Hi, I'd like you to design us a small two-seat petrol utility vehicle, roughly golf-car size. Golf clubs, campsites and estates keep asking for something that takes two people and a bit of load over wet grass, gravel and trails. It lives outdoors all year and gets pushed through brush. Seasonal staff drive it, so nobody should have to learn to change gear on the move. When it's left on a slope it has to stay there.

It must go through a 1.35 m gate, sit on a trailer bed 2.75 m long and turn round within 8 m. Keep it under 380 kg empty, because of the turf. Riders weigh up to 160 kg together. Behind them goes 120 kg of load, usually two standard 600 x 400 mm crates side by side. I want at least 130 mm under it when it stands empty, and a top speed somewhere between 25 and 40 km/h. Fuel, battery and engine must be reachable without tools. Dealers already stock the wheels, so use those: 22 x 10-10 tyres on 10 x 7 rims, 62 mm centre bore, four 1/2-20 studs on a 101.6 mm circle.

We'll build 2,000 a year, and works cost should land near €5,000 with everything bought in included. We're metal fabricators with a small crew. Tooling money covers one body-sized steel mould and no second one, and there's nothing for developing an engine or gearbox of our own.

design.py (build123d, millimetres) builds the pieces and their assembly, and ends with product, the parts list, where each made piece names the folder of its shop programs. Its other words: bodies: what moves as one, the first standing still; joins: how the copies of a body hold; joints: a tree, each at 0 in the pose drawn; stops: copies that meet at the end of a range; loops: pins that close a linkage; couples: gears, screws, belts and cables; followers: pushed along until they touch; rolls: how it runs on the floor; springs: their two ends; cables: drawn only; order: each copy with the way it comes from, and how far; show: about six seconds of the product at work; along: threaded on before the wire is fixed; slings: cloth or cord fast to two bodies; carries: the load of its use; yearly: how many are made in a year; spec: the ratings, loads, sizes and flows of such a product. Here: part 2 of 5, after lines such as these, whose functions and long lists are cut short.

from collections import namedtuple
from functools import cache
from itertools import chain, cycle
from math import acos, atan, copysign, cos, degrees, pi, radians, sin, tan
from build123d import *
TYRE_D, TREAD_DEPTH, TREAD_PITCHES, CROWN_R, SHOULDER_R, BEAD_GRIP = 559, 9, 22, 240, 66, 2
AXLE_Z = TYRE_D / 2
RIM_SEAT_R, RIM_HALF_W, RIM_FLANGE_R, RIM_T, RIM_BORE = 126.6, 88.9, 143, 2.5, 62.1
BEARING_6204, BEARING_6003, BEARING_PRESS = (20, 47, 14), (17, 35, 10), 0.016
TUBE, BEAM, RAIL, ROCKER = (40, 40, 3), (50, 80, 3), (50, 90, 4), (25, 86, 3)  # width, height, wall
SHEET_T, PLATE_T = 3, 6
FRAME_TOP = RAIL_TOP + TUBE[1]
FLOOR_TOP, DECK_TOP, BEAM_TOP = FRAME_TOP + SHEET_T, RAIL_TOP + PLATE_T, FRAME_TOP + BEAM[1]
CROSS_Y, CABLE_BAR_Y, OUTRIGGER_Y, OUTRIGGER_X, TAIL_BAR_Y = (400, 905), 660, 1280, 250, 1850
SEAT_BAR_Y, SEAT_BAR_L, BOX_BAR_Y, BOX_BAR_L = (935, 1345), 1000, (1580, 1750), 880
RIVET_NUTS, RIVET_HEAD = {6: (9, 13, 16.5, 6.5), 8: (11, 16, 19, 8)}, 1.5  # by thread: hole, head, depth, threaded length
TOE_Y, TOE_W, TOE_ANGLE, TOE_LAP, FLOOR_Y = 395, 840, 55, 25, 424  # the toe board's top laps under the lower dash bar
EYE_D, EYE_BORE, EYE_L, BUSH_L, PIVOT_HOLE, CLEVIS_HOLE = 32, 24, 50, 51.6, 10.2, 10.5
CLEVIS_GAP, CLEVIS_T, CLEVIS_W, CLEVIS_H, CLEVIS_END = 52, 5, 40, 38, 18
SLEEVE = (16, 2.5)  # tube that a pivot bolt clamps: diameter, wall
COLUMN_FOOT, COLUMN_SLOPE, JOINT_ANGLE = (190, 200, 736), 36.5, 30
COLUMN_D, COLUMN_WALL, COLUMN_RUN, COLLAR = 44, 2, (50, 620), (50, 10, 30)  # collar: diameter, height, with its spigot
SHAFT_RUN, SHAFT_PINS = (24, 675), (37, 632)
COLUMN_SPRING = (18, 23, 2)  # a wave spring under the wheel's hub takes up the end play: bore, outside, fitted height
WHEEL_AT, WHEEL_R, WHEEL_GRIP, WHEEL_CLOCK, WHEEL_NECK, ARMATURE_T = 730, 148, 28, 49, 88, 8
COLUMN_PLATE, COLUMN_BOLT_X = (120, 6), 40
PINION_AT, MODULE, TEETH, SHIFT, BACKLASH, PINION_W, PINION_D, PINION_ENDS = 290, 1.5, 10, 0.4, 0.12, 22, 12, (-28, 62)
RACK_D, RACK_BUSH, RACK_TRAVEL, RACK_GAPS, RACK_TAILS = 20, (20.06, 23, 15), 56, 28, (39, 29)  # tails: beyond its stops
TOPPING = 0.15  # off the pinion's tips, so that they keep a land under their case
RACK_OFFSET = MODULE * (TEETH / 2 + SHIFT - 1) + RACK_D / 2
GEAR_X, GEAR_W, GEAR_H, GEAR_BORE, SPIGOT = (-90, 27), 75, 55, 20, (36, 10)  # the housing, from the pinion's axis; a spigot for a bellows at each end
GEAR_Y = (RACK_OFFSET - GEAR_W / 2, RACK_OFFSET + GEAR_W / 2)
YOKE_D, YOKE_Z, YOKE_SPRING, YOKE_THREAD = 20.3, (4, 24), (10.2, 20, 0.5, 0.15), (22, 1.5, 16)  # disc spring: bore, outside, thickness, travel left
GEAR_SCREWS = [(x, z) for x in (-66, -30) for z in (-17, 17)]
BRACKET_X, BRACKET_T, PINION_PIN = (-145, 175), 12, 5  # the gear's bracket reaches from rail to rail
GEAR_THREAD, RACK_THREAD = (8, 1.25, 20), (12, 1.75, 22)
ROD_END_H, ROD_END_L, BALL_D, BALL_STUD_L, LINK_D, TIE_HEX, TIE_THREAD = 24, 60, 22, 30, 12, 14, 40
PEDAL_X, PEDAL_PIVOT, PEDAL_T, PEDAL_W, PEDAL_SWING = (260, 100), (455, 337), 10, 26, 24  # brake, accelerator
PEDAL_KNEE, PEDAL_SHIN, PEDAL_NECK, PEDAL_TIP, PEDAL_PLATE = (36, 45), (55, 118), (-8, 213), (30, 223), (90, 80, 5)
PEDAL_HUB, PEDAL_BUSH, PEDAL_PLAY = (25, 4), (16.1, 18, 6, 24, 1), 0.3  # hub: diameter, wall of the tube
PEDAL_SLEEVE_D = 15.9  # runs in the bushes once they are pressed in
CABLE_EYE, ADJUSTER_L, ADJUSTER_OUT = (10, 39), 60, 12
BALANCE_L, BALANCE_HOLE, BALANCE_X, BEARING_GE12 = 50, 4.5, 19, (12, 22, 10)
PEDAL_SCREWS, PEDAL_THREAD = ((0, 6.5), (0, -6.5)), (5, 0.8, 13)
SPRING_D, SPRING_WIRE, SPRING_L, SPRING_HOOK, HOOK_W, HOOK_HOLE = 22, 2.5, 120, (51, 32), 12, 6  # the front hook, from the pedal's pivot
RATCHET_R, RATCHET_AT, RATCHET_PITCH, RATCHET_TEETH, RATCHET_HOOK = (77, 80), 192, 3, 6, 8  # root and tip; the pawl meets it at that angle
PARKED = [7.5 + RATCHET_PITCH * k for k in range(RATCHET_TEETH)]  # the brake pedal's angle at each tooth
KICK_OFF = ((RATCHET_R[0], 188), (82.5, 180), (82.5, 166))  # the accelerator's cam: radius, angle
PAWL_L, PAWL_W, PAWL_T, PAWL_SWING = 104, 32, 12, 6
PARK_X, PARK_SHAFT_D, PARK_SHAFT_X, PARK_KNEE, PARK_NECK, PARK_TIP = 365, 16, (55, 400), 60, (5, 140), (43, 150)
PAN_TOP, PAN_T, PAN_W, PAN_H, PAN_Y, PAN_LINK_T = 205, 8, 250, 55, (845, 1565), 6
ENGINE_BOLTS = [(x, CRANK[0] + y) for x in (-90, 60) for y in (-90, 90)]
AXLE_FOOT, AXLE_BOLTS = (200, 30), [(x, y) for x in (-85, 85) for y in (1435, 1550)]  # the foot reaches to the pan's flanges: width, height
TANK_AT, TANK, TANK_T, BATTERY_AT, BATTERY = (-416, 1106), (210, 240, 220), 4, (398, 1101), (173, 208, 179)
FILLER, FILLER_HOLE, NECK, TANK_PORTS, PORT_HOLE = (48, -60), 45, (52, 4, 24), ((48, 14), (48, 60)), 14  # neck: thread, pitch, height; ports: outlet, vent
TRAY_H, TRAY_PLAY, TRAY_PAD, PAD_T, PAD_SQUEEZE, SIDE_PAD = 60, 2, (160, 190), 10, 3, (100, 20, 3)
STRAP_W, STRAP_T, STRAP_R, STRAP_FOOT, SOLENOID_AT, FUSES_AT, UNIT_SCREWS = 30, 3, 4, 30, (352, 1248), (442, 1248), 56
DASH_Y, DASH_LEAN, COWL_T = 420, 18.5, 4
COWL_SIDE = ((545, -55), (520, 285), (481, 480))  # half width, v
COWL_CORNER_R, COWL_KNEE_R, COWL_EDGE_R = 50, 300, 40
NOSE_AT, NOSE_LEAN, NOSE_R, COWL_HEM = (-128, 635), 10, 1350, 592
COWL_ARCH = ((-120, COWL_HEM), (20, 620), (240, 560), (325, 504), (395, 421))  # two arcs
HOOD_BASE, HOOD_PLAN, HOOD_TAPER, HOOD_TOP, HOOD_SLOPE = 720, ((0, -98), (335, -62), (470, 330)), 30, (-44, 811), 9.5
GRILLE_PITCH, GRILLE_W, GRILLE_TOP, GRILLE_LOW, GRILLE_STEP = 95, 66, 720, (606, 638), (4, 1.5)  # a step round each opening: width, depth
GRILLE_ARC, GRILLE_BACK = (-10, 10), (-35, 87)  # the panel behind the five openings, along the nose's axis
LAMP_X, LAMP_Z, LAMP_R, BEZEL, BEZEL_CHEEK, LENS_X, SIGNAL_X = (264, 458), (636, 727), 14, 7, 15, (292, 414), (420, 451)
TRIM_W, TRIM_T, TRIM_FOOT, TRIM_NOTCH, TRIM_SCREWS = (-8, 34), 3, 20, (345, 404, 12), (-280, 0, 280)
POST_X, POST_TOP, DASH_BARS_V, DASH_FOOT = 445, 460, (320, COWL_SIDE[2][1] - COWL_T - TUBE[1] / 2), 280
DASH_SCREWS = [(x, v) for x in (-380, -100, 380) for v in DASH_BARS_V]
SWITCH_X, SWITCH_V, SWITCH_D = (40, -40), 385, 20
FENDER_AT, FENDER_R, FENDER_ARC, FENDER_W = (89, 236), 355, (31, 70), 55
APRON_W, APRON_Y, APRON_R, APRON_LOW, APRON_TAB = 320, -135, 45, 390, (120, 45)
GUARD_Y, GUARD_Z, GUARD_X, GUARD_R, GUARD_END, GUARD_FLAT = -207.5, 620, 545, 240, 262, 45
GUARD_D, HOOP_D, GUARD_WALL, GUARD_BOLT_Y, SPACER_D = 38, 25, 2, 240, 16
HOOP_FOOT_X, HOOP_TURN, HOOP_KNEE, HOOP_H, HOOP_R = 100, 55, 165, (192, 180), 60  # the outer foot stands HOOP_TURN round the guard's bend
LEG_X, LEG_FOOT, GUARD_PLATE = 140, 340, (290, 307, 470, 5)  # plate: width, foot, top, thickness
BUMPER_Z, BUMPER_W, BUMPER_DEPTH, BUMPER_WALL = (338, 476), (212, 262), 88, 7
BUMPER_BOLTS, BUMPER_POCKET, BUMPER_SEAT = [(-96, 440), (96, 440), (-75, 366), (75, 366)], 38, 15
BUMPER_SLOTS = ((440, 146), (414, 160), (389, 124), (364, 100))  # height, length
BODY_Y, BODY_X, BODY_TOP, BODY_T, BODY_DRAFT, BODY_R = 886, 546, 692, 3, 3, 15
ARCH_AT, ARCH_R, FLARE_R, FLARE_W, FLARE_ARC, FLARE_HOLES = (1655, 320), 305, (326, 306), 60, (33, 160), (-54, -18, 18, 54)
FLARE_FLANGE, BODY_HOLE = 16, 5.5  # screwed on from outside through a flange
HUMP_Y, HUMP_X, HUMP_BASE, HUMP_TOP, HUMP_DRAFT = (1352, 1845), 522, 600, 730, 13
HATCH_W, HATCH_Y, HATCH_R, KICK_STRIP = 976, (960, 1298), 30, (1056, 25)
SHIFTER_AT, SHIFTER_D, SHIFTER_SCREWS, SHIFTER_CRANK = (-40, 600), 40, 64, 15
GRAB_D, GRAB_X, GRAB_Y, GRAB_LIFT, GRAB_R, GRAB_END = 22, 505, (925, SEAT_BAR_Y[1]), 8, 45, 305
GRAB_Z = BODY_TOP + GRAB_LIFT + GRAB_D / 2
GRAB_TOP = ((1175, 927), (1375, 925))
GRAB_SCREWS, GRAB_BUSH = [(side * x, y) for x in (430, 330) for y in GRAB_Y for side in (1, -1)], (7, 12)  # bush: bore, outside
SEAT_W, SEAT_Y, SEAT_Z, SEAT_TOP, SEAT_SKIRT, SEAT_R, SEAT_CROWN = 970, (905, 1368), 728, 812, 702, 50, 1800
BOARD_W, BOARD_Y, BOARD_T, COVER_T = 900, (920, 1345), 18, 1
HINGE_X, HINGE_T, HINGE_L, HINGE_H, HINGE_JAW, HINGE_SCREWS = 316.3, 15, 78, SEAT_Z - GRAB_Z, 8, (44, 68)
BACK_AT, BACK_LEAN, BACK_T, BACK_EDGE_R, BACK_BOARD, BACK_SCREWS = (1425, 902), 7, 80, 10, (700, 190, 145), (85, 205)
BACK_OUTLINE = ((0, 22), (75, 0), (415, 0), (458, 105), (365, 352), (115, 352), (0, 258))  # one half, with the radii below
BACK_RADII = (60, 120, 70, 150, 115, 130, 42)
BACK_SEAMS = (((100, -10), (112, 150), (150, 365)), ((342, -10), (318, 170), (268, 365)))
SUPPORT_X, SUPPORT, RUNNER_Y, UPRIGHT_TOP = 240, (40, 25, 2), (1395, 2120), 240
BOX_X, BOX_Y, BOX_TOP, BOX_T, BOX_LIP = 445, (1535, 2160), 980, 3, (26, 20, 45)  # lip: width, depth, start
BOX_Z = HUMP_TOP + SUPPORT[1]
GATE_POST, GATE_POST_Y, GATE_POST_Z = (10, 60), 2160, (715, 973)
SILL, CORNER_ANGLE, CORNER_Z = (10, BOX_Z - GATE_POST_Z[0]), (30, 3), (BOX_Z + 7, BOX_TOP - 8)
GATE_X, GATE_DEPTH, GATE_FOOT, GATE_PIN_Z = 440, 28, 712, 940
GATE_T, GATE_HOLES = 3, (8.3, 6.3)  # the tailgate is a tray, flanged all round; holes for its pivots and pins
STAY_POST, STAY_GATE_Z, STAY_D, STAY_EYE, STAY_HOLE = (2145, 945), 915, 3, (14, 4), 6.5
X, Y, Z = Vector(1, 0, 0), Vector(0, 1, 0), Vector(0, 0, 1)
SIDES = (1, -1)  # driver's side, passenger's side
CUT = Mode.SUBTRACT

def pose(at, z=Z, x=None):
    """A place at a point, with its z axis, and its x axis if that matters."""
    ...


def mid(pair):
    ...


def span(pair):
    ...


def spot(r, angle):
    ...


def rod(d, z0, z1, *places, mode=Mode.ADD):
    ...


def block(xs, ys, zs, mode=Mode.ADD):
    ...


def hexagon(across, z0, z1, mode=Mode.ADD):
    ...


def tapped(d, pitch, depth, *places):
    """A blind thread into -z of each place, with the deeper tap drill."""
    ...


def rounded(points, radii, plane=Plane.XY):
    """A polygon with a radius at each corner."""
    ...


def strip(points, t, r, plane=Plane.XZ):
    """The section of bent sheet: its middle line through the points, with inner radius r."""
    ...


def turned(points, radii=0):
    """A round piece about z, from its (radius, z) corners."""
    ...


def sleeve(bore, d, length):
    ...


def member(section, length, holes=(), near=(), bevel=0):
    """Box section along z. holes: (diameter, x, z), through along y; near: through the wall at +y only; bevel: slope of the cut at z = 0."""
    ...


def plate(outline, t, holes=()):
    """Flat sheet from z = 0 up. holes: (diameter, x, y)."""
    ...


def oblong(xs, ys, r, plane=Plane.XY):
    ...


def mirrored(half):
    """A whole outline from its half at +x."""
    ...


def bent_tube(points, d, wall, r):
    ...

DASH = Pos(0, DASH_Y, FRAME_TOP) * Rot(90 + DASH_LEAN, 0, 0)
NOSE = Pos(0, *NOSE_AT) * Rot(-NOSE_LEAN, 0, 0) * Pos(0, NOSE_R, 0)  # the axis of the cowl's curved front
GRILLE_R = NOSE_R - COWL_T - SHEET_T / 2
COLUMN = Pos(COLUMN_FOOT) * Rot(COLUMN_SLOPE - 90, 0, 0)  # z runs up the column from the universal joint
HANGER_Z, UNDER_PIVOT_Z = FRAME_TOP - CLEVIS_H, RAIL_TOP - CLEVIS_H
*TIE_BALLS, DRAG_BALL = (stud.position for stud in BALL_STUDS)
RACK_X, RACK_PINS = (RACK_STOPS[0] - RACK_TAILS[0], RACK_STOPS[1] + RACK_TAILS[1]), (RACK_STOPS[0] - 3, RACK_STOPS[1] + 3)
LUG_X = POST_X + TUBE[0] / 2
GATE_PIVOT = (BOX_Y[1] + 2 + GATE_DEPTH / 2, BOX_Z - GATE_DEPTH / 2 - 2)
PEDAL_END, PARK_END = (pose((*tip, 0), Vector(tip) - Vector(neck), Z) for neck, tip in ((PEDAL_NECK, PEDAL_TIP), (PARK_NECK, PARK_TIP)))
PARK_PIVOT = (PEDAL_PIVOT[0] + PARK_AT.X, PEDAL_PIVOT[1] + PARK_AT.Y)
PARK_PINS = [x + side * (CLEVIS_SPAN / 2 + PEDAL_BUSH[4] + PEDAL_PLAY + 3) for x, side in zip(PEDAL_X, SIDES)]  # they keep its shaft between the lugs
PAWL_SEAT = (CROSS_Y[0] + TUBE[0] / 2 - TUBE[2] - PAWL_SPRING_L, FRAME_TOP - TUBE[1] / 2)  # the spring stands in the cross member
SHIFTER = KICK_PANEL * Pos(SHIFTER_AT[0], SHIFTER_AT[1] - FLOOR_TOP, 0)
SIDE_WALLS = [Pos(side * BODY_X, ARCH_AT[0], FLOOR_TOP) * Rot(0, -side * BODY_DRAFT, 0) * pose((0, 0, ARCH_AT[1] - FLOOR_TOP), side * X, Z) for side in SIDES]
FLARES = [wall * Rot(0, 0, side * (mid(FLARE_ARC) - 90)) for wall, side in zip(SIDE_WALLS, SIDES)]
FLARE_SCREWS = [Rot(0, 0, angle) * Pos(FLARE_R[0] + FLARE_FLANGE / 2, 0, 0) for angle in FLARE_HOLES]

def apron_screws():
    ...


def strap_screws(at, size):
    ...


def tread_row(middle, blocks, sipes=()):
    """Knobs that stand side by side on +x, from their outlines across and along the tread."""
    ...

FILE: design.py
def make_tyre():
    lugs = [[(47, -8), (52, -12), (76, 22), (64, 36)], [(70, -22), (78, -34), (121, -12), (119, 24), (94, 6)]]
    sipes = [[(56, 4), (58, 2), (69, 21), (66, 25)], [(82, -18), (84, -21), (112, -7), (111, 8), (97, -2)]]
    rows = [tread_row([(-11, -16), (11, -16), (11, 16), (-11, 16)], [[(17, -14), (36, -18), (40, 14), (21, 18)], *lugs], sipes),
            tread_row([(-14, -17), (7, -17), (14, 17), (-7, 17)], [[(18, -14), (37, -17), (43, 14), (24, 18)]])]
    with BuildPart() as carcass:
        with BuildSketch(Plane.XZ):
            with BuildLine():
                tread = CenterArc((AXLE_Z - TREAD_DEPTH - CROWN_R, 0), CROWN_R, -20, 40)
                shoulder = JernArc(tread @ 1, tread % 1, SHOULDER_R, 70)
                wall = TangentArc(shoulder @ 1, (RIM_FLANGE_R + 1, RIM_HALF_W), tangent=shoulder % 1)
                bead = Polyline(wall @ 1, (RIM_SEAT_R + 7, RIM_HALF_W), (RIM_SEAT_R - BEAD_GRIP, RIM_HALF_W - 7 - BEAD_GRIP))
                mirror([shoulder, wall, bead], about=Plane.XZ)
                Line(bead @ 1, (RIM_SEAT_R - BEAD_GRIP, 7 + BEAD_GRIP - RIM_HALF_W))
            make_face()
        revolve(axis=Axis.Z)
    rows = [row.cut(carcass.part).solids() for row in rows]
    knobs = [Rot(0, 0, 180 * k / TREAD_PITCHES) * knob for k in range(2 * TREAD_PITCHES) for knob in rows[k % 2]]
    air = turned([(r, z) for z, r in mirrored([(74, 100), (76, 140), (105, 185), (95, 225), (55, 252)])])
    return Part(carcass.part.cut(air).fuse(*knobs, glue=True).solids())


# ---- Steering

def column_crossing():
    """Where the column's axis crosses the middle of its plate, as v."""
    foot, ahead = ((DASH.inverse() * COLUMN * Pos(0, 0, s)).position for s in (0, 1))
    return foot.Y + (ahead.Y - foot.Y) * (foot.Z + RIVET_HEAD + COLUMN_PLATE[1] / 2) / (foot.Z - ahead.Z)


def column_plate_outline(play=0):
    half = COLUMN_PLATE[0] / 2 + play
    return oblong((COLUMN_FOOT[0] - half, COLUMN_FOOT[0] + half), (DASH_BARS_V[0] - 20 - play, DASH_BARS_V[1] + 18 + 20 * play), 6)


def make_column_plate():
    slant, t = radians(COLUMN_SLOPE - DASH_LEAN), COLUMN_PLATE[1]
    with BuildPart() as part:
        add(plate(column_plate_outline(), t, [(9, COLUMN_FOOT[0] + side * COLUMN_BOLT_X, v) for side in SIDES for v in DASH_BARS_V]))
        with BuildSketch(), Locations((COLUMN_FOOT[0], column_crossing())):
            SlotOverall(COLUMN_D / cos(slant) + t * tan(slant) + 0.2, COLUMN_D + 0.2, rotation=90)
        extrude(amount=t, mode=CUT)
    return part.part


def make_column_tube():
    return sleeve(COLUMN_D - 2 * COLUMN_WALL, COLUMN_D, span(COLUMN_RUN) - 2 * COLLAR[1])


def collar_outline():
    (d, h, length), spigot, (_, seat, w) = COLLAR, COLUMN_D / 2 - COLUMN_WALL - 0.15, BEARING_6003
    seat -= BEARING_PRESS
    return [(seat / 2, 0), (d / 2 - 1, 0), (d / 2, 1), (d / 2, h), (spigot, h), (spigot, length - 1), (spigot - 1, length), (15, length), (15, w), (seat / 2, w)]


def make_column_collar():
    return turned(collar_outline())  # seat for a 6003 bearing


def make_steering_shaft():
    with BuildPart() as shaft:
        rod(BEARING_6003[0], *SHAFT_RUN)
        rod(6, -10, 10, *[pose((0, 0, s), X) for s in SHAFT_PINS], mode=CUT)
    return shaft.part


def wheel_hub_outline():
    foot, r, bore = COLUMN_RUN[1] + COLUMN_SPRING[2] - WHEEL_AT, BEARING_6003[0] / 2 + 0.05, SHAFT_RUN[1] - WHEEL_AT + 2
    return [(r, foot), (25, foot), (25, -WHEEL_NECK), (13, -WHEEL_NECK), (13, ARMATURE_T / 2), (0, ARMATURE_T / 2), (0, bore + r / tan(radians(59))), (r, bore)]


def make_wheel_hub():
    with BuildPart() as hub:
        add(turned(wheel_hub_outline()))
        rod(6, -30, 30, pose((0, 0, SHAFT_PINS[1] - WHEEL_AT), X), mode=CUT)
    return hub.part


def make_armature():
    """The steel core of the steering wheel."""
    with BuildPart() as core:
        with BuildSketch(Plane.XY.offset(-ARMATURE_T / 2)) as sketch:
            Circle(WHEEL_R + 7)
            Circle(WHEEL_R - 7, mode=CUT)
            with Locations((0, 18)):
                Rectangle(2 * WHEEL_R - 4, 24)
            Rectangle(30, WHEEL_R, align=(Align.CENTER, Align.MAX))
            Circle(36)
            fillet([v for v in sketch.vertices() if abs(v.Y) > 1 and Vector(v.X, v.Y).length < WHEEL_R], 4)
            Circle(13.1, mode=CUT)
        extrude(amount=ARMATURE_T)
    return core.part


def make_steering_wheel():
    window = mirrored([(128, 42), (128, 175)])[:2] + [(-128, 175), (-128, 42), (-36, 42), (-30, 72), (30, 72), (36, 42)]
    with BuildPart() as wheel:
        with BuildSketch():
            Circle(WHEEL_R)
            add(rounded(window, (12, 0, 0, 12, 10, 12, 12, 10)), mode=CUT)
            for side in SIDES:
                add(rounded([(side * x, y) for x, y in ((175, 14), (92, -26), (78, -92), (150, -140))][::side], 12), mode=CUT)
        extrude(amount=10, both=True)
        fillet(wheel.edges().filter_by(Plane.XY).filter_by(lambda e: abs(Vector((e @ 0.5).X, (e @ 0.5).Y).length - WHEEL_R) > 0.5), 8)
        Torus(WHEEL_R, WHEEL_GRIP / 2)
        revolve(rounded([(0, -WHEEL_NECK), (25, -WHEEL_NECK), (29, -72), (66, -40), (70, -5), (0, -5)], (0, 0, 15, 20, 0, 0), Plane.XZ), Axis.Z)  # shroud
        extrude(rounded(mirrored([(45, -70), (72, 32)]), 20, Plane.XY.offset(5)), 14, dir=Z, taper=25)  # centre pad
        add([make_armature(), make_wheel_hub()], mode=CUT)
        rod(20, -WHEEL_NECK, 0, mode=CUT)
    return wheel.part

def gear_section(module, count, shift=0, topping=0):
    """Involute teeth, with a tooth on +x."""
    pitch, pressure = module * count / 2, radians(20)
    base, root, tip = pitch * cos(pressure), pitch + module * (shift - 1.25), pitch + module * (shift + 1) - topping
    half, start = (module * (pi / 2 + 2 * shift * tan(pressure)) - BACKLASH) / 2 / pitch + tan(pressure) - pressure, max(base, root)
    flank = [(r, degrees(half - tan(acos(base / r)) + acos(base / r))) for r in (start + (tip - start) * k / 4 for k in range(5))]
    with BuildLine() as tooth:
        for side in SIDES:
            Spline(*[spot(r, side * angle) for r, angle in flank])
            if root < base:
                Line(spot(root, side * flank[0][1]), spot(base, side * flank[0][1]))
        RadiusArc(spot(tip, flank[-1][1]), spot(tip, -flank[-1][1]), tip)
        RadiusArc(spot(root, 360 / count - flank[0][1]), spot(root, flank[0][1]), root)
    return Face(Wire([Rot(0, 0, 360 * k / count) * edge for k in range(count) for edge in tooth.edges()]))


def make_pinion():
    with BuildPart() as pinion:
        rod(PINION_D, *PINION_ENDS)
        chamfer(pinion.edges().filter_by(GeomType.CIRCLE), 0.5)
        extrude(gear_section(MODULE, TEETH, SHIFT, TOPPING), PINION_W / 2, both=True)
        rod(PINION_PIN, -10, 10, pose((0, 0, PINION_ENDS[1] - 12), X), mode=CUT)
    return pinion.part

def make_rack():
    """Along x, with its teeth toward -y and a tooth at the origin."""
    depth, slope, y = 2.25 * MODULE, tan(radians(20)), -RACK_D / 2
    mouth = (pi * MODULE / 2 + BACKLASH) / 2 + MODULE * slope
    gap = rounded(mirrored([(mouth + slope, y - 1), (mouth - depth * slope, y + depth)]), 0).face()
    with BuildPart() as rack:
        rod(RACK_D, *RACK_X, pose((0, 0, 0), X, Y))
        extrude([Pos(pi * MODULE * (k - (RACK_GAPS - 1) / 2), 0) * gap for k in range(RACK_GAPS)], RACK_D, both=True, mode=CUT)
        rod(6, -RACK_D, RACK_D, *[(x, 0) for x in RACK_PINS], mode=CUT)
        tapped(*RACK_THREAD, pose((RACK_X[0], 0, 0), -X))
    return rack.part


def gear_screws():
    return [pose((x, GEAR_Y[1], z), Y) for x, z in GEAR_SCREWS]


def yoke_seat():
    """On the rack's axis behind the pinion, with z toward the yoke's plug."""
    return pose((0, RACK_OFFSET, 0), Y, X)


def make_gear_housing():
    """Packed with grease. The rack runs in a bush at the far end and in the yoke behind the pinion."""
    rack = pose((0, RACK_OFFSET, 0), X)
    with BuildPart() as housing:
        block((GEAR_X[0] + SPIGOT[1], GEAR_X[1] - SPIGOT[1]), GEAR_Y, (-GEAR_H / 2, GEAR_H / 2))
        rod(SPIGOT[0], *GEAR_X, rack)
        rod(GEAR_BORE, -GEAR_H, GEAR_H, mode=CUT)
        rod(RACK_BUSH[1], *GEAR_X, rack, mode=CUT)
        rod(YOKE_THREAD[0] - YOKE_THREAD[1], 0, GEAR_W / 2, yoke_seat(), mode=CUT)
        rod(YOKE_THREAD[0], GEAR_W / 2 - YOKE_THREAD[2], GEAR_W / 2, yoke_seat(), mode=CUT)
        tapped(*GEAR_THREAD, *gear_screws())
    return housing.part


def make_rack_yoke():
    """A disc spring presses it on the rack's back, and so the rack into mesh."""
    with BuildPart() as yoke:
        rod(YOKE_D, *YOKE_Z)
        rod(RACK_D, -YOKE_D, YOKE_D, pose((0, 0, 0), X), mode=CUT)
    return yoke.part


def tie_rod_length():
    return (TIE_BALLS[0] - TIE_BALLS[1]).length - 2 * (ROD_END_L - 20)


def make_tie_rod():
    """M12 right-hand at z = 0, left-hand at the far end; turning it by its hexagon sets the toe."""
    with BuildPart() as tie:
        rod(LINK_D, 0, tie_rod_length())
        chamfer(tie.edges().filter_by(GeomType.CIRCLE), 1)
        hexagon(TIE_HEX, TIE_THREAD, tie_rod_length() - TIE_THREAD)
    return tie.part


# ---- Pedals and drive mounts

def pedal_screws(end=PEDAL_END, t=PEDAL_T):
    return [Pos(0, 0, t / 2) * end * Pos(at) for at in PEDAL_SCREWS]


def pedal_pull():
    """The cable that a full stroke draws out of an adjuster."""
    mouth = Vector(CABLE_BAR_Y + TUBE[0] / 2 + ADJUSTER_OUT - ADJUSTER_L, FRAME_TOP - TUBE[1] / 2) - Vector(PEDAL_PIVOT)
    return span([(mouth - Vector(CABLE_EYE).rotate(Axis.Z, angle)).length for angle in (0, PEDAL_SWING)])


def ratchet_outline():
    """Its teeth hook, so that the brake's pull keeps the pawl in."""
    hook = degrees(span(RATCHET_R) * tan(radians(RATCHET_HOOK)) / RATCHET_R[1])
    teeth = [spot(r, RATCHET_AT - angle - lean) for angle in reversed(PARKED) for r, lean in zip(RATCHET_R, (0, hook))]
    return [*teeth, spot(RATCHET_R[0], RATCHET_AT - PARKED[0] + RATCHET_PITCH)]


def make_pedal_lever(brake):
    """The brake's lever has the ratchet and the seat for the balance bar's bearing; the accelerator's has the cam that kicks the pawls off."""
    sector = ratchet_outline() if brake else [spot(*corner) for corner in reversed(KICK_OFF)]
    with BuildPart() as lever:
        with BuildSketch():
            add(strip([(0, 0), PEDAL_KNEE, PEDAL_SHIN, PEDAL_NECK, PEDAL_TIP], PEDAL_W, 14, Plane.XY))
            add(oblong((SPRING_HOOK[0] - 30, SPRING_HOOK[0] + HOOK_W / 2 + 1), (SPRING_HOOK[1] - HOOK_W / 2, SPRING_HOOK[1] + HOOK_W / 2), 4))
            add(rounded([(0, PEDAL_W / 2), *sector, (0, -PEDAL_W / 2)], 0))
            Circle(PEDAL_HUB[0] / 2 + 11)
            with Locations(CABLE_EYE):
                Circle(BEARING_GE12[1] / 2 + 9)
            Circle(PEDAL_HUB[0] / 2 + 0.1, mode=CUT)
        extrude(amount=PEDAL_T, dir=Z)
        rod(HOOK_HOLE, 0, PEDAL_T, SPRING_HOOK, mode=CUT)
        rod(BEARING_GE12[1] if brake else 6.2, 0, PEDAL_T, CABLE_EYE, mode=CUT)
        tapped(*PEDAL_THREAD, *pedal_screws())
    return lever.part


def pedal_hub_length():
    return CLEVIS_GAP - 2 * (PEDAL_BUSH[4] + PEDAL_PLAY)


def make_pedal_hub():
    return sleeve(PEDAL_BUSH[1], PEDAL_HUB[0], pedal_hub_length())


def make_pedal_sleeve():
    """The pivot bolt clamps it between the lugs, and the pedal's bushes turn on it."""
    return sleeve(SLEEVE[0] - 2 * SLEEVE[1], PEDAL_SLEEVE_D, CLEVIS_GAP)


def make_balance_bar():
    """Rocks in the brake pedal, and so shares its pull between the two cables."""
    with BuildPart() as bar:
        rod(BEARING_GE12[0], -BALANCE_L / 2, BALANCE_L / 2)
        rod(BALANCE_HOLE, -10, 10, *[pose((0, 0, side * BALANCE_X), X) for side in SIDES], mode=CUT)
    return bar.part


def pedal_outline():
    return oblong((-PEDAL_PLATE[0] / 2, PEDAL_PLATE[0] / 2), (-PEDAL_PLATE[1] / 2, PEDAL_PLATE[1] / 2), 10)


def make_pedal_plate():
    with BuildPart() as part:
        extrude(pedal_outline(), PEDAL_PLATE[2], dir=Z)
        with Locations(*[(x, y, PEDAL_PLATE[2]) for x, y in PEDAL_SCREWS]):
            CounterSinkHole(5.5 / 2, 11.2 / 2, counter_sink_angle=90)
    return part.part


def make_pedal_pad():
    return plate(pedal_outline(), SHEET_T)


def make_parking_pawl():
    """One drops into the brake pedal's ratchet; its twin on the same shaft rides the accelerator's cam. Drawn lifted, round its shaft."""
    x, y, nose = RATCHET_R[0] + 0.6 - mid(RATCHET_R), PAWL_L - 0.1, 11
    tooth = [(PAWL_W / 2, 0), (x + 23, y - 14), (x + nose, y - nose * tan(radians(RATCHET_HOOK))), (x, y), (x + 7.5, y - 10)]
    seat = Vector(PAWL_SEAT) - Vector(PARK_PIVOT)
    corners = [tuple(Vector(corner).rotate(Axis.Z, RATCHET_AT - PAWL_SWING))[:2] for corner in tooth] + [(seat.X, seat.Y - 11), (seat.X, 0)]
    with BuildPart() as pawl:
        with BuildSketch():
            add(rounded(corners, 0))
            Circle(PAWL_W / 2)
        extrude(amount=PAWL_T, dir=Z)
        rod(PARK_SHAFT_D + 0.1, 0, PAWL_T, mode=CUT)
        rod(6, -PAWL_W, PAWL_W, pose((0, 0, PAWL_T / 2), X), mode=CUT)
    return pawl.part


def make_park_lever():
    """The third, small pedal: it swings the pawls in while the brake is held down."""
    with BuildPart() as lever:
        with BuildSketch():
            add(strip([(0, 0), spot(PARK_KNEE, 90 - TOE_ANGLE - PAWL_SWING / 2), PARK_NECK, PARK_TIP], PAWL_W, 14, Plane.XY))
            Circle(PAWL_W / 2)
        extrude(amount=PAWL_T, dir=Z)
        rod(PARK_SHAFT_D + 0.1, 0, PAWL_T, mode=CUT)
        rod(6, -PARK_KNEE, PARK_KNEE, pose((0, 0, PAWL_T / 2), X), mode=CUT)
        tapped(*PEDAL_THREAD, *pedal_screws(PARK_END, PAWL_T))
    return lever.part


def make_park_shaft():
    with BuildPart() as shaft:
        rod(PARK_SHAFT_D, *PARK_SHAFT_X)
        rod(6, -10, 10, *[pose((0, 0, x), X) for x in (*PEDAL_X, PARK_X, *PARK_PINS)], mode=CUT)
    return shaft.part


def make_pedal_spring():
    return sleeve(SPRING_D - 2 * SPRING_WIRE, SPRING_D, SPRING_L)  # from hook to hook


def make_engine_pan():
    """Carries the engine and is bolted under the transaxle; the top of its floor is z = 0."""
    z, x = -PAN_T / 2, (PAN_W - PAN_T) / 2
    with BuildPart() as pan:
        extrude(strip(mirrored([(x, -PAN_H), (x, z)]), PAN_T, 12, Plane.XZ.offset(-PAN_Y[0])), span(PAN_Y), dir=Y)
        rod(11, -PAN_T, 0, *ENGINE_BOLTS, *AXLE_BOLTS, mode=CUT)
    return pan.part


def make_pan_link():
    """Between two eyes. It carries the pan's nose, and swings as the axle moves fore and aft on its springs."""
    return plate(oblong((2 - EYE_L / 2, EYE_L / 2 - 2), (EYE_D / 2, UNDER_PIVOT_Z - PAN_TOP - CLEVIS_H - EYE_D / 2), 2), PAN_LINK_T)


def tank_shape(inset):
    with BuildPart() as shape:
        block(*[(inset - size / 2, size / 2 - inset) for size in TANK[:2]], (inset, TANK[2] - inset))
        fillet(shape.edges(), 25 - inset)
    return shape.part


def make_fuel_tank():
    with BuildPart() as tank:
        add(tank_shape(0))
        add(tank_shape(TANK_T), mode=CUT)
        rod(FILLER_HOLE, TANK[2] - 10, TANK[2], FILLER, mode=CUT)
        rod(PORT_HOLE, TANK[2] - 10, TANK[2], *TANK_PORTS, mode=CUT)
    return tank.part


def strap_line(size):
    y, z = (size[1] + STRAP_T) / 2 + TRAY_PLAY, STRAP_T / 2
    return mirrored([(size[1] / 2 + STRAP_FOOT, z), (y, z), (y, size[2] + PAD_T - PAD_SQUEEZE + z)])


def make_strap(size):
    with BuildPart() as strap:
        extrude(strip(strap_line(size), STRAP_T, STRAP_R, Plane.YZ), STRAP_W / 2, both=True)
        rod(5.5, 0, STRAP_T, *strap_screws((0, 0), size), mode=CUT)
    return strap.part


# ---- Cowl, dash and lamps

def cowl_line(inset):
    """The cowl's section in the dash plane, as a face."""
    outline = rounded(mirrored(COWL_SIDE), (0, COWL_KNEE_R, COWL_CORNER_R, COWL_CORNER_R, COWL_KNEE_R, 0))
    with BuildSketch() as section:
        add(outline)
        if inset:
            offset(amount=-inset, kind=Kind.INTERSECTION)
    return section.sketch


@cache
def cowl_shape(inset):
    """The solid whose skin lies inset under the cowl's, without the hood."""
    with BuildPart() as shape:
        extrude(DASH * Pos(0, 0, -60) * cowl_line(inset), 800, dir=Plane(DASH).z_dir)
        rod(2 * (NOSE_R - inset), -900, 900, NOSE * Rot(0, 0, 90), mode=Mode.INTERSECT)
        front = shape.faces().filter_by(GeomType.CYLINDER).sort_by(SortBy.AREA)[-1]
        fillet(front.edges().sort_by(Axis.Z)[1:], COWL_EDGE_R - inset)
    return shape.part


def hood_shape(inset):
    (_, front), corner, rear = HOOD_PLAN
    top = Plane(Pos(0, *HOOD_TOP) * Rot(HOOD_SLOPE, 0, 0)).offset(-inset)
    with BuildPart() as hood:
        for rise in (0, 150):
            with BuildSketch(Plane.XY.offset(HOOD_BASE + rise)) as plan:
                with BuildLine():
                    ThreePointArc(corner, (0, front), (-corner[0], corner[1]))
                    Polyline(*mirrored([corner, rear]))
                make_face()
                fillet(plan.vertices().group_by(Axis.Y)[0], 110)
                if rise or inset:
                    offset(amount=-rise * tan(radians(HOOD_TAPER)) - inset / cos(radians(HOOD_TAPER)), kind=Kind.INTERSECTION)
        loft(ruled=True)
        split(bisect_by=top, keep=Keep.BOTTOM)
        edges = hood.faces().filter_by(top).sort_by(Axis.Z)[-1].edges()
        fillet(edges.sort_by(Axis.Y)[:-1], 18 - inset)
    return hood.part


def from_front(xs, zs, r, taper=0, back=30):
    """A prism that runs into the nose along y; taper narrows it on its way in."""
    return extrude(oblong(xs, zs, r, Plane.XZ.offset(-NOSE_AT[0] + 12)), back - NOSE_AT[0] + 12, dir=Y, taper=taper, mode=Mode.PRIVATE)


def grille(grow=0):
    half = GRILLE_W / 2 + grow
    return [from_front((k * GRILLE_PITCH - half, k * GRILLE_PITCH + half), (GRILLE_LOW[abs(k) == 2] - grow, GRILLE_TOP + grow), 9 + grow, 2, -70) for k in range(-2, 3)]


def lamp_prism(side, grow, back=30, cheek=0):
    return from_front(sorted(side * x for x in (LAMP_X[0] - grow - cheek, LAMP_X[1] + grow)), (LAMP_Z[0] - grow, LAMP_Z[1] + grow), LAMP_R + grow, 0.6, back)


def cowl_skin(inset):
    """The cowl's outside (0) or its inside (COWL_T) as a solid, with the hood."""
    return cowl_shape(inset) + hood_shape(inset)


def cowl_offcut():
    """All that lies below the cowl's hem and wheel arches, and behind its rear edge."""
    rear = [(DASH * Pos(0, v, -SHEET_T)).position for v in ((COWL_ARCH[-1][1] - FRAME_TOP - 1) / cos(radians(DASH_LEAN)), 1200)]
    with BuildPart() as offcut:
        with BuildSketch(Plane.YZ):
            with BuildLine():
                ThreePointArc(*COWL_ARCH[:3])
                ThreePointArc(*COWL_ARCH[2:])
                Polyline(COWL_ARCH[-1], *[(p.Y, p.Z) for p in rear], (1200, rear[1].Z), (1200, -400), (-900, -400), (-900, COWL_HEM), COWL_ARCH[0])
            make_face()
        extrude(amount=800, both=True)
    return offcut.part


def make_cowl(drilled=True):
    with BuildPart() as cowl:
        add(cowl_skin(0))
        add([cowl_skin(COWL_T), cowl_offcut(), *grille(), *(lamp_prism(side, 0) for side in SIDES)], mode=CUT)
        add([step - cowl_shape(GRILLE_STEP[1]) for step in grille(GRILLE_STEP[0])], mode=CUT)
        if drilled:
            rod(SPACER_D + 0.5, -600, 600, pose((0, GUARD_BOLT_Y, GUARD_Z), X), mode=CUT)
            rod(5.5, -10, 10, *trim_screws(), mode=CUT)
    return cowl.part


def trim_screws():
    return [DASH * pose((x, COWL_SIDE[2][1] + TRIM_T, TUBE[1] / 2), Y) for x in TRIM_SCREWS]


def make_dash_trim():
    top, (low, knee, _) = COWL_SIDE[2][1], COWL_SIDE
    square = Vector(span((low[0], knee[0])), span((low[1], knee[1]))).normalized()  # the ends are cut square to the sides
    with BuildPart() as trim:
        with BuildSketch(Plane.XY.offset(TRIM_W[0])):
            add(cowl_line(-TRIM_T))
            add(cowl_line(0), mode=CUT)
        extrude(amount=span(TRIM_W), dir=Z)
        for side in SIDES:
            with Locations(pose((side * low[0], TRIM_FOOT, 0), (side * square.X, square.Y, 0), Z)):
                Box(200, 1200, 200, align=(Align.CENTER, Align.CENTER, Align.MAX), mode=CUT)
            block([side * x for x in TRIM_NOTCH[:2]], (top - 1, top + 5), (TRIM_W[1] - TRIM_NOTCH[2], TRIM_W[1]), CUT)
        rod(5.5, -5, 5, *[DASH.inverse() * screw for screw in trim_screws()], mode=CUT)
    return trim.part


def make_dash_panel():
    with BuildPart() as panel:
        with BuildSketch():
            add(cowl_line(COWL_T + 1))
            split(bisect_by=Plane.XZ.offset(-DASH_FOOT), keep=Keep.BOTTOM)
            add(column_plate_outline(1), mode=CUT)
        extrude(amount=SHEET_T, dir=Z)
        rod(5.5, 0, SHEET_T, *DASH_SCREWS, mode=CUT)
        rod(SWITCH_D + 0.4, 0, SHEET_T, *[(x, SWITCH_V) for x in SWITCH_X], mode=CUT)
    return panel.part


def make_apron():
    """The cowl's chin, as a piece of its own."""
    x, y, z = (APRON_W - SHEET_T) / 2, APRON_Y + SHEET_T / 2, DECK_TOP + SHEET_T / 2
    with BuildPart() as apron:
        extrude(strip(mirrored([(x, 0), (x, y)]), SHEET_T, APRON_R, Plane.XY.offset(APRON_LOW)), COWL_HEM - APRON_LOW, dir=Z)
        extrude(rounded([(-68, APRON_LOW), (10, APRON_LOW), (10, COWL_HEM), (-32, COWL_HEM), (-38, 500)], 0, Plane.YZ), APRON_W, both=True, mode=CUT)
        tab = strip([(APRON_Y - APRON_TAB[1], z), (y, z), (y, APRON_LOW + 10)], SHEET_T, APRON_LOW - DECK_TOP - SHEET_T, Plane.YZ)
        extrude(tab, APRON_TAB[0] / 2, both=True)
        rod(5.5, DECK_TOP, APRON_LOW, *apron_screws(), mode=CUT)
    return apron.part


def curved_sheet(r, arc, width):
    with BuildPart() as sheet:
        with BuildSketch():
            with BuildLine():
                CenterArc((0, 0), r, arc[0], span(arc))
            trace(line_width=SHEET_T)
        extrude(amount=width, dir=Z)
    return sheet.part


def make_fender_strip():
    return curved_sheet(FENDER_R, FENDER_ARC, FENDER_W)


def make_grille_panel():
    return curved_sheet(GRILLE_R, GRILLE_ARC, span(GRILLE_BACK))

def make_lamp_housing(side):
    with BuildPart() as housing:
        add((lamp_prism(side, BEZEL, cheek=BEZEL_CHEEK) & cowl_shape(-2.5)) - cowl_shape(0))  # bezel
        add(lamp_prism(side, -0.2, 15) & cowl_shape(-1))
        for zs in ((LAMP_Z[0] - 0.4, LAMP_Z[0] + 3), (LAMP_Z[1] - 3, LAMP_Z[1] + 0.4)):  # barbs
            add((from_front([side * (mid(LAMP_X) + x) for x in (-15, 15)], zs, 0) & cowl_shape(COWL_T + 0.1)) - cowl_shape(COWL_T + 4))
        add(lamp_prism(side, -2.5) - cowl_shape(16), mode=CUT)
        add(lamp_prism(side, -2.5, 12) & cowl_shape(18), mode=CUT)
        rod(8, 0, 10, *[pose((side * (mid(LAMP_X) + x), 14, mid(LAMP_Z)), Y) for x in (-10, 10)])  # terminals
    return housing.part


def make_lens(side, xs):
    with BuildPart() as lens:
        add(from_front([side * x for x in xs], (LAMP_Z[0] + 5, LAMP_Z[1] - 5), 9) & cowl_shape(5))
        add(cowl_shape(16), mode=CUT)
    return lens.part


# ---- Brush guard and bumper; the guard's pieces have their origin in the middle of its front

def guard_path():
    return [(x, y, 0) for x, y in mirrored([(GUARD_X, GUARD_END - GUARD_Y), (GUARD_X, 0)])]

def make_guard_tube():
    end, width, blend = GUARD_END - GUARD_Y, pi * (GUARD_D - GUARD_WALL) / 2 + GUARD_WALL, 1.2 * GUARD_D
    points = [(x, min(y, end - GUARD_FLAT - blend), z) for x, y, z in guard_path()]
    with BuildPart() as guard:
        add(bent_tube(points, GUARD_D, GUARD_WALL, GUARD_R))
        for side in SIDES:  # the ends are pressed flat
            flat = Plane((side * GUARD_X, end - GUARD_FLAT, 0), x_dir=Z, z_dir=Y)
            for inset, mode in ((0, Mode.ADD), (GUARD_WALL, CUT)):
                for back, wide, thick in ((blend, GUARD_D + 0.4, GUARD_D + 0.2), (0, width, 2 * GUARD_WALL + 0.1 * inset)):
                    with BuildSketch(flat.offset(-back)):
                        SlotOverall(wide - 2 * inset, thick - 2 * inset)
                loft(ruled=True, mode=mode)
            with BuildSketch(flat):
                SlotOverall(width, 2 * GUARD_WALL)
            extrude(amount=GUARD_FLAT)
        rod(9, -600, 600, pose((0, GUARD_BOLT_Y - GUARD_Y, 0), X), mode=CUT)
        rod(4, -GUARD_D, 0, mode=CUT)  # vent and drain
    return guard.part


def hoop_path(side):
    a = radians(HOOP_TURN)
    inner, outer = Vector(side * HOOP_FOOT_X, 0), Vector(side * (GUARD_X - GUARD_R + GUARD_R * sin(a)), GUARD_R * (1 - cos(a)))
    return [inner, inner + (outer - inner).normalized() * HOOP_KNEE + Z * HOOP_H[0], outer + Z * HOOP_H[1], outer]


def hoop_copes(side):
    """The guard's axis under each end of a hoop, with the diameter of the cope."""
    path = hoop_path(side)
    return [(pose(path[0], X), GUARD_D), (pose(path[3], X.rotate(Axis.Z, side * HOOP_TURN)), GUARD_D + 0.6)]


def make_hoop(side):
    with BuildPart() as hoop:
        add(bent_tube(hoop_path(side), HOOP_D, GUARD_WALL, HOOP_R))
        for axis, d in hoop_copes(side):
            rod(d, -50, 50, axis, mode=CUT)
    return hoop.part


def make_guard_leg():
    with BuildPart() as leg:
        add(sleeve(HOOP_D - 2 * GUARD_WALL, HOOP_D, GUARD_Z - LEG_FOOT - 8))
        rod(GUARD_D, -50, 50, pose((0, 0, GUARD_Z - LEG_FOOT), X), mode=CUT)
    return leg.part


def make_guard_plate():
    w, foot, top, t = GUARD_PLATE
    return plate(oblong((-w / 2, w / 2), (foot, top), 8), t, [(9, x, z) for x, z in BUMPER_BOLTS])


def make_guard_spacer():
    return sleeve(9, SPACER_D, GUARD_X - GUARD_WALL - LUG_X - PLATE_T)


def bumper_hollow():
    """The cored room between the bolt pockets, open at the back."""
    between = mid((BUMPER_BOLTS[0][1], BUMPER_BOLTS[2][1]))
    arm = [(52, between - 12), (106, between - 12), (106, between + 12), (62, between + 12)]
    outline = rounded(mirrored([(48, BUMPER_Z[0] + BUMPER_WALL), *arm, (68, BUMPER_Z[1] - BUMPER_WALL)]), 9)
    with BuildPart() as hollow:
        extrude(outline, BUMPER_DEPTH - 12, dir=Z, taper=2)
        fillet(hollow.faces().sort_by(Axis.Z)[-1].edges(), 4)
    return hollow.part


def make_bumper(cast=False):
    """Its back lies on z = 0; y is the height over the floor."""
    with BuildPart() as bumper:
        extrude(rounded(mirrored([(w / 2, z) for w, z in zip(BUMPER_W, BUMPER_Z)]), 26), BUMPER_DEPTH, dir=Z, taper=2)
        fillet(bumper.faces().sort_by(Axis.Z)[-1].edges(), 5)
        with BuildSketch(Plane.XY.offset(BUMPER_DEPTH)):
            for z, length in BUMPER_SLOTS:
                with Locations((0, z)):
                    SlotOverall(length, 19)
        extrude(amount=-5, taper=15, mode=CUT)
        fillet(bumper.edges(Select.LAST).group_by(Axis.Z)[0], 2.5)
        with Locations(*[(x, z, BUMPER_SEAT) for x, z in BUMPER_BOLTS]):
            Cone(BUMPER_POCKET / 2 - 3, BUMPER_POCKET / 2, BUMPER_DEPTH - BUMPER_SEAT, align=(Align.CENTER, Align.CENTER, Align.MIN), mode=CUT)
        fillet(bumper.edges(Select.LAST).group_by(Axis.Z)[0], 3)
        if not cast:
            add(bumper_hollow(), mode=CUT)
            rod(9, 0, BUMPER_SEAT, *BUMPER_BOLTS, mode=CUT)
    return bumper.part


# ---- Rear body

def body_shape(inset, foot=FLOOR_TOP + 1):
    """The solid whose skin lies inset under the rear body's."""
    slope, r = tan(radians(BODY_DRAFT)), BODY_TOP - ARCH_AT[1] - inset
    top, drawn_in = BODY_TOP - inset, lambda z: inset / cos(radians(BODY_DRAFT)) + (z - FLOOR_TOP) * slope
    with BuildPart() as shape:
        with BuildSketch(Plane.YZ):
            with BuildLine():
                tail = JernArc((ARCH_AT[0], top), (1, 0), r, -degrees(acos((foot - ARCH_AT[1]) / r)))
                Polyline(tail @ 1, (BODY_Y + drawn_in(foot), foot), (BODY_Y + drawn_in(top), top), tail @ 0)
            make_face()
        extrude(amount=BODY_X + 10, both=True)
        extrude(rounded(mirrored([(BODY_X - drawn_in(z), z) for z in (foot - 10, top + 10)]), 0, Plane.XZ), 2200, dir=Y, mode=Mode.INTERSECT)
        fillet(shape.edges().filter_by(lambda e: e.center().Z > foot + 1 and (abs(e.center().X) > 1 or e.center().Y < ARCH_AT[0] - 1)), BODY_R - inset)
        with BuildPart() as hump:
            plan = oblong((inset - HUMP_X, HUMP_X - inset), (HUMP_Y[0] + inset, HUMP_Y[1] - inset), 70 - inset, Plane.XY.offset(HUMP_BASE))
            extrude(plan, HUMP_TOP - inset - HUMP_BASE, dir=Z, taper=HUMP_DRAFT)
            fillet(hump.faces().sort_by(Axis.Z)[-1].edges(), 22 - inset)
        fillet(shape.edges(Select.NEW), 5 + inset)
    return shape.part


def box_bolts():
    return [(side * SUPPORT_X, y) for y in BOX_BAR_Y for side in SIDES]


def body_screws():
    return [flare * screw for flare in FLARES for screw in FLARE_SCREWS] + [SHIFTER * Pos(side * SHIFTER_SCREWS / 2, 0, 0) for side in SIDES]


def make_rear_body():
    with BuildPart() as body:
        add(body_shape(0))
        add(body_shape(BODY_T), mode=CUT)
        extrude(oblong((-HATCH_W / 2, HATCH_W / 2), HATCH_Y, HATCH_R, Plane.XY.offset(BODY_TOP)), 10, both=True, mode=CUT)
        rod(2 * ARCH_R, -20, 10, *SIDE_WALLS, mode=CUT)
        rod(SPACER_D + 4, -10, 0, *[(x, y, HUMP_TOP) for x, y in box_bolts()], mode=CUT)
        rod(GRAB_BUSH[1] + 4, -10, 0, *[(x, y, BODY_TOP) for x, y in GRAB_SCREWS], mode=CUT)
        rod(BODY_HOLE, -10, 10, *body_screws(), mode=CUT)
        rod(SHIFTER_D + 1, -10, 10, SHIFTER, mode=CUT)
    return body.part


def make_kick_strip():
    """Carries the floor mat up the foot of the body."""
    return plate(oblong((-KICK_STRIP[0] / 2, KICK_STRIP[0] / 2), (0, KICK_STRIP[1]), 3), SHEET_T)


def flare_line():
    """The middle of a fender flare's wall, as (radius, z) from the body's side."""
    (foot, lip), half = FLARE_R, SHEET_T / 2
    return [(foot + FLARE_FLANGE, half), (foot - half, half), (lip, FLARE_W - half), (lip - 12, FLARE_W - half)]


def make_flare():
    with BuildPart() as flare:
        revolve(Rot(0, 0, -span(FLARE_ARC) / 2) * strip(flare_line(), SHEET_T, 2), Axis.Z, span(FLARE_ARC))
        rod(BODY_HOLE, 0, SHEET_T, *FLARE_SCREWS, mode=CUT)
    return flare.part


# ---- Seat

def grab_path():
    half = [(GRAB_END, GRAB_Y[1], GRAB_Z), (GRAB_X, GRAB_Y[1], GRAB_Z), *((GRAB_X, y, z) for y, z in reversed(GRAB_TOP)), (GRAB_X, GRAB_Y[0], GRAB_Z)]
    return half + [(-x, y, z) for x, y, z in reversed(half)]


def make_hip_rail():
    with BuildPart() as rail:
        add(bent_tube(grab_path(), GRAB_D, GUARD_WALL, GRAB_R))
        rod(GRAB_BUSH[1], -GRAB_D, GRAB_D, *[(x, y, GRAB_Z) for x, y in GRAB_SCREWS], mode=CUT)
    return rail.part


def make_rail_bush():
    """Welded through the hip rail, it stands on a rivet nut and takes the bolt's pull."""
    return sleeve(*GRAB_BUSH, GRAB_LIFT + GRAB_D + BODY_T - RIVET_HEAD)


def seat_board_outline(grow=0):
    return oblong((-BOARD_W / 2 - grow, BOARD_W / 2 + grow), (BOARD_Y[0] - grow, BOARD_Y[1] + grow), 40 + grow)


def hinge_screws():
    return [(side * HINGE_X, GRAB_Y[0] + y) for side in SIDES for y in HINGE_SCREWS]


def make_seat_board():
    return plate(seat_board_outline(), BOARD_T, [(3.5, x, y) for x, y in hinge_screws()])


def seat_reliefs(inset):
    """Room under the cushion's front and rear edges for the hip rail; z = 0 is the board's underside."""
    ends = ((SEAT_Y[0] - 100, GRAB_Y[0] + 45 + inset), (GRAB_Y[1] - 35 - inset, SEAT_Y[1] + 100))
    return [extrude(rounded([(a - 10, -60), (b + 10, -60), (b, inset), (a, inset)], 15 + inset, Plane.YZ), SEAT_W, both=True, mode=Mode.PRIVATE) for a, b in ends]


def seat_pocket(inset):
    return extrude(Pos(0, 0, BOARD_T + inset) * seat_board_outline(0.2 + inset), BOARD_T + SEAT_Z - SEAT_SKIRT + inset, dir=-Z, taper=-1.5, mode=Mode.PRIVATE)


def make_seat_cushion(inset=COVER_T):
    """The foam; with no inset, the upholstered seat."""
    plan = oblong((inset - SEAT_W / 2, SEAT_W / 2 - inset), (SEAT_Y[0] + inset, SEAT_Y[1] - inset), SEAT_R - inset, Plane.XY.offset(SEAT_SKIRT - SEAT_Z))
    with BuildPart() as cushion:
        extrude(plan, SEAT_TOP - SEAT_SKIRT + 10, dir=Z, taper=3)
        rod(2 * (SEAT_CROWN - inset), -SEAT_W, SEAT_W, pose((0, mid(SEAT_Y), SEAT_TOP - SEAT_Z - SEAT_CROWN), X, -Z), mode=Mode.INTERSECT)
        fillet(cushion.faces().sort_by(Axis.Z)[-1].edges(), 36 - inset)
        add([seat_pocket(inset), *seat_reliefs(inset)], mode=CUT)
    return cushion.part


def make_cover(upholstered):
    """Vinyl cloth, sewn and stretched round the foam. Its panels are drawn as one."""
    with BuildPart() as cover:
        add(upholstered(0))
        add(upholstered(), mode=CUT)
    return cover.part


def make_seat_hinge():
    """A hook that turns on the hip rail; x runs rearward from the rail's axis. Raised, the seat lifts off, and bares the rail's bolts and the engine."""
    r = GRAB_D / 2 + 0.15
    with BuildPart() as hinge:
        with BuildSketch():
            add(oblong((-HINGE_JAW, HINGE_L), (-HINGE_H, HINGE_H), 2))
            Circle(r, mode=CUT)
            Rectangle(HINGE_JAW, 2 * r, align=(Align.MAX, Align.CENTER), mode=CUT)
        extrude(amount=HINGE_T / 2, both=True)
        rod(5, -HINGE_H, HINGE_H, *[pose((x, 0, 0), Y) for x in HINGE_SCREWS], mode=CUT)
    return hinge.part


def back_board_outline(grow=0):
    w, h, y = BACK_BOARD
    return oblong((-w / 2 - grow, w / 2 + grow), (y - h / 2 - grow, y + h / 2 + grow), 40 + grow)


def back_screws():
    return [(side * SUPPORT_X, v) for side in SIDES for v in BACK_SCREWS]


def make_back_board():
    return plate(back_board_outline(), BOARD_T, [(4.5, x, v) for x, v in back_screws()])


def back_outline():
    return rounded(mirrored(BACK_OUTLINE), BACK_RADII + BACK_RADII[-2:0:-1])


def make_back_panel():
    """Vinyl cloth that closes the backrest's cover behind the board."""
    return plate(offset(back_outline(), 4 - BACK_EDGE_R), COVER_T, [(7, x, v) for x, v in back_screws()])


def back_shape(inset):
    with BuildPart() as shape:
        for z, drawn_in in ((inset - COVER_T, 0), (BACK_T - inset, 3)):
            with BuildSketch(Plane.XY.offset(z)):
                add(back_outline())
                if inset + drawn_in:
                    offset(amount=-inset - drawn_in)
        loft(ruled=True)
        fillet(shape.faces().sort_by(Axis.Z)[-1].edges(), 36 - inset)
        fillet(shape.faces().sort_by(Axis.Z)[0].edges(), BACK_EDGE_R - inset)
        for side in SIDES:  # a hollow for each back
            rod(2 * (520 + inset), -50, 450, pose((side * 220, 0, BACK_T + 520 - 13), Y, Z), mode=CUT)
    return shape.part


def back_pocket():
    return extrude(Pos(0, 0, BOARD_T) * back_board_outline(0.2), BOARD_T, dir=-Z, taper=-1.5, mode=Mode.PRIVATE)


def make_backrest(inset=COVER_T):
    """The foam, grooved for the cover's seams; with no inset, the upholstered backrest."""
    with BuildPart() as seams:
        with BuildSketch(Plane.XY.offset(2 * BACK_EDGE_R)):
            with BuildLine():
                for points in BACK_SEAMS:
                    for side in SIDES:
                        ThreePointArc(*[(side * x, v) for x, v in points])
            trace(line_width=8 + 2 * inset)
        extrude(amount=BACK_T, dir=Z)
        add(Pos(0, 0, -4) * back_shape(inset - 2), mode=CUT)  # they run out at the edges
    with BuildPart() as back:
        add(back_shape(inset))
        add([seams.part, back_pocket()], mode=CUT)
        split(bisect_by=Plane.XY)
    return back.part


# ---- Cargo box and its supports

def make_runner():
    return member(SUPPORT, span(RUNNER_Y), *[[(d, 0, y - RUNNER_Y[0]) for y in BOX_BAR_Y] for d in (9, SPACER_D + 0.5)])


def make_box_spacer():
    """From a rivet nut, through the body and into the runner, up to its top wall."""
    return sleeve(9, SPACER_D, BODY_T + SUPPORT[1] - SUPPORT[2] - RIVET_HEAD)


def upright_foot():
    """How far below the backrest, along its lean, the middle of an upright meets the runner."""
    a = radians(BACK_LEAN)
    return (BACK_AT[1] - SUPPORT[1] / 2 * sin(a) - BOX_Z) / cos(a)


def make_upright():
    """The backrest's screws go in through the rear wall and bear on the front wall."""
    return member(SUPPORT, upright_foot() + UPRIGHT_TOP, *[[(d, 0, upright_foot() + v) for v in BACK_SCREWS] for d in (7, 14)], bevel=BACK_LEAN)


def make_cargo_box():
    """Floor, sides and front from one blank; z = 0 is the floor's underside."""
    t, r = BOX_T, 3
    x, z, top, (wide, deep, start) = BOX_X - t / 2, t / 2, BOX_TOP - BOX_Z - t / 2, BOX_LIP
    front = BOX_Y[0] + t + r
    with BuildPart() as box:
        extrude(strip(mirrored([(x + wide, top - deep), (x + wide, top), (x, top), (x, z)]), t, r, Plane.XZ.offset(-front - 3)), BOX_Y[1] - front - 3, dir=Y)
        for side in SIDES:  # the lips start behind the front corners
            block((side * (x + wide - 7), side * (x + wide + 5)), (front, front + start), (top - deep, top + t), CUT)
        extrude(strip([(front + 3, z), (BOX_Y[0] + t / 2, z), (BOX_Y[0] + t / 2, top), (BOX_Y[0] - 20, top)], t, r, Plane.YZ), BOX_X - 7, both=True)
        rod(9, 0, t, *box_bolts(), mode=CUT)
        rod(STAY_HOLE, -BOX_X, BOX_X, pose((0, STAY_POST[0], STAY_POST[1] - BOX_Z), X), mode=CUT)
    return box.part


def make_gate_post():
    outline = oblong((GATE_POST_Y - GATE_POST[1] / 2, GATE_POST_Y + GATE_POST[1] / 2), GATE_POST_Z, 0)
    return plate(outline, GATE_POST[0], [(8.2, *GATE_PIVOT), (6.1, GATE_PIVOT[0], GATE_PIN_Z), (STAY_HOLE, *STAY_POST)])


def make_sill():
    """Under the floor's rear edge; with the two posts it is the frame that holds the sides upright."""
    return plate(oblong((0, SILL[0]), (0, SILL[1]), 0), 2 * BOX_X)


def make_corner_angle():
    """Closes a front corner of the box from inside."""
    w, t = CORNER_ANGLE
    return plate(rounded([(0, 0), (w, 0), (w, t), (t, t), (t, w), (0, w)], 0), span(CORNER_Z))


def make_tailgate():
    """Its origin lies on the pivot. Let down, it hangs on its two stays."""
    t, r, y, relief = GATE_T, 3, (GATE_DEPTH - GATE_T) / 2, 7
    x, foot, top = GATE_X - t / 2, GATE_FOOT - GATE_PIVOT[1] + t / 2, BOX_TOP - GATE_PIVOT[1] - t / 2
    with BuildPart() as gate:
        extrude(strip(mirrored([(x, -GATE_DEPTH / 2), (x, y)]), t, r, Plane.XY.offset(foot + relief)), top - foot - 2 * relief, dir=Z)
        extrude(strip([(-GATE_DEPTH / 2, foot), (y, foot), (y, top), (-GATE_DEPTH / 2, top)], t, r, Plane.YZ), GATE_X - relief, both=True)
        rod(GATE_HOLES[0], -GATE_X, GATE_X, pose((0, 0, 0), X), mode=CUT)
        rod(GATE_HOLES[1], -GATE_X, GATE_X, pose((0, 0, GATE_PIN_Z - GATE_PIVOT[1]), X), mode=CUT)
        rod(STAY_HOLE, -GATE_X, GATE_X, pose((0, 0, STAY_GATE_Z - GATE_PIVOT[1]), X), mode=CUT)
    return gate.part


# ---- Bought parts and units, modelled from outside

def make_bolt(d, length):
    across, head = {6: (10, 4), 8: (13, 5.3), 10: (16, 6.4), 12: (18, 7.5)}[d]
    with BuildPart() as bolt:
        hexagon(across, 0, head)
        rod(d, -length, 0)
    return bolt.part
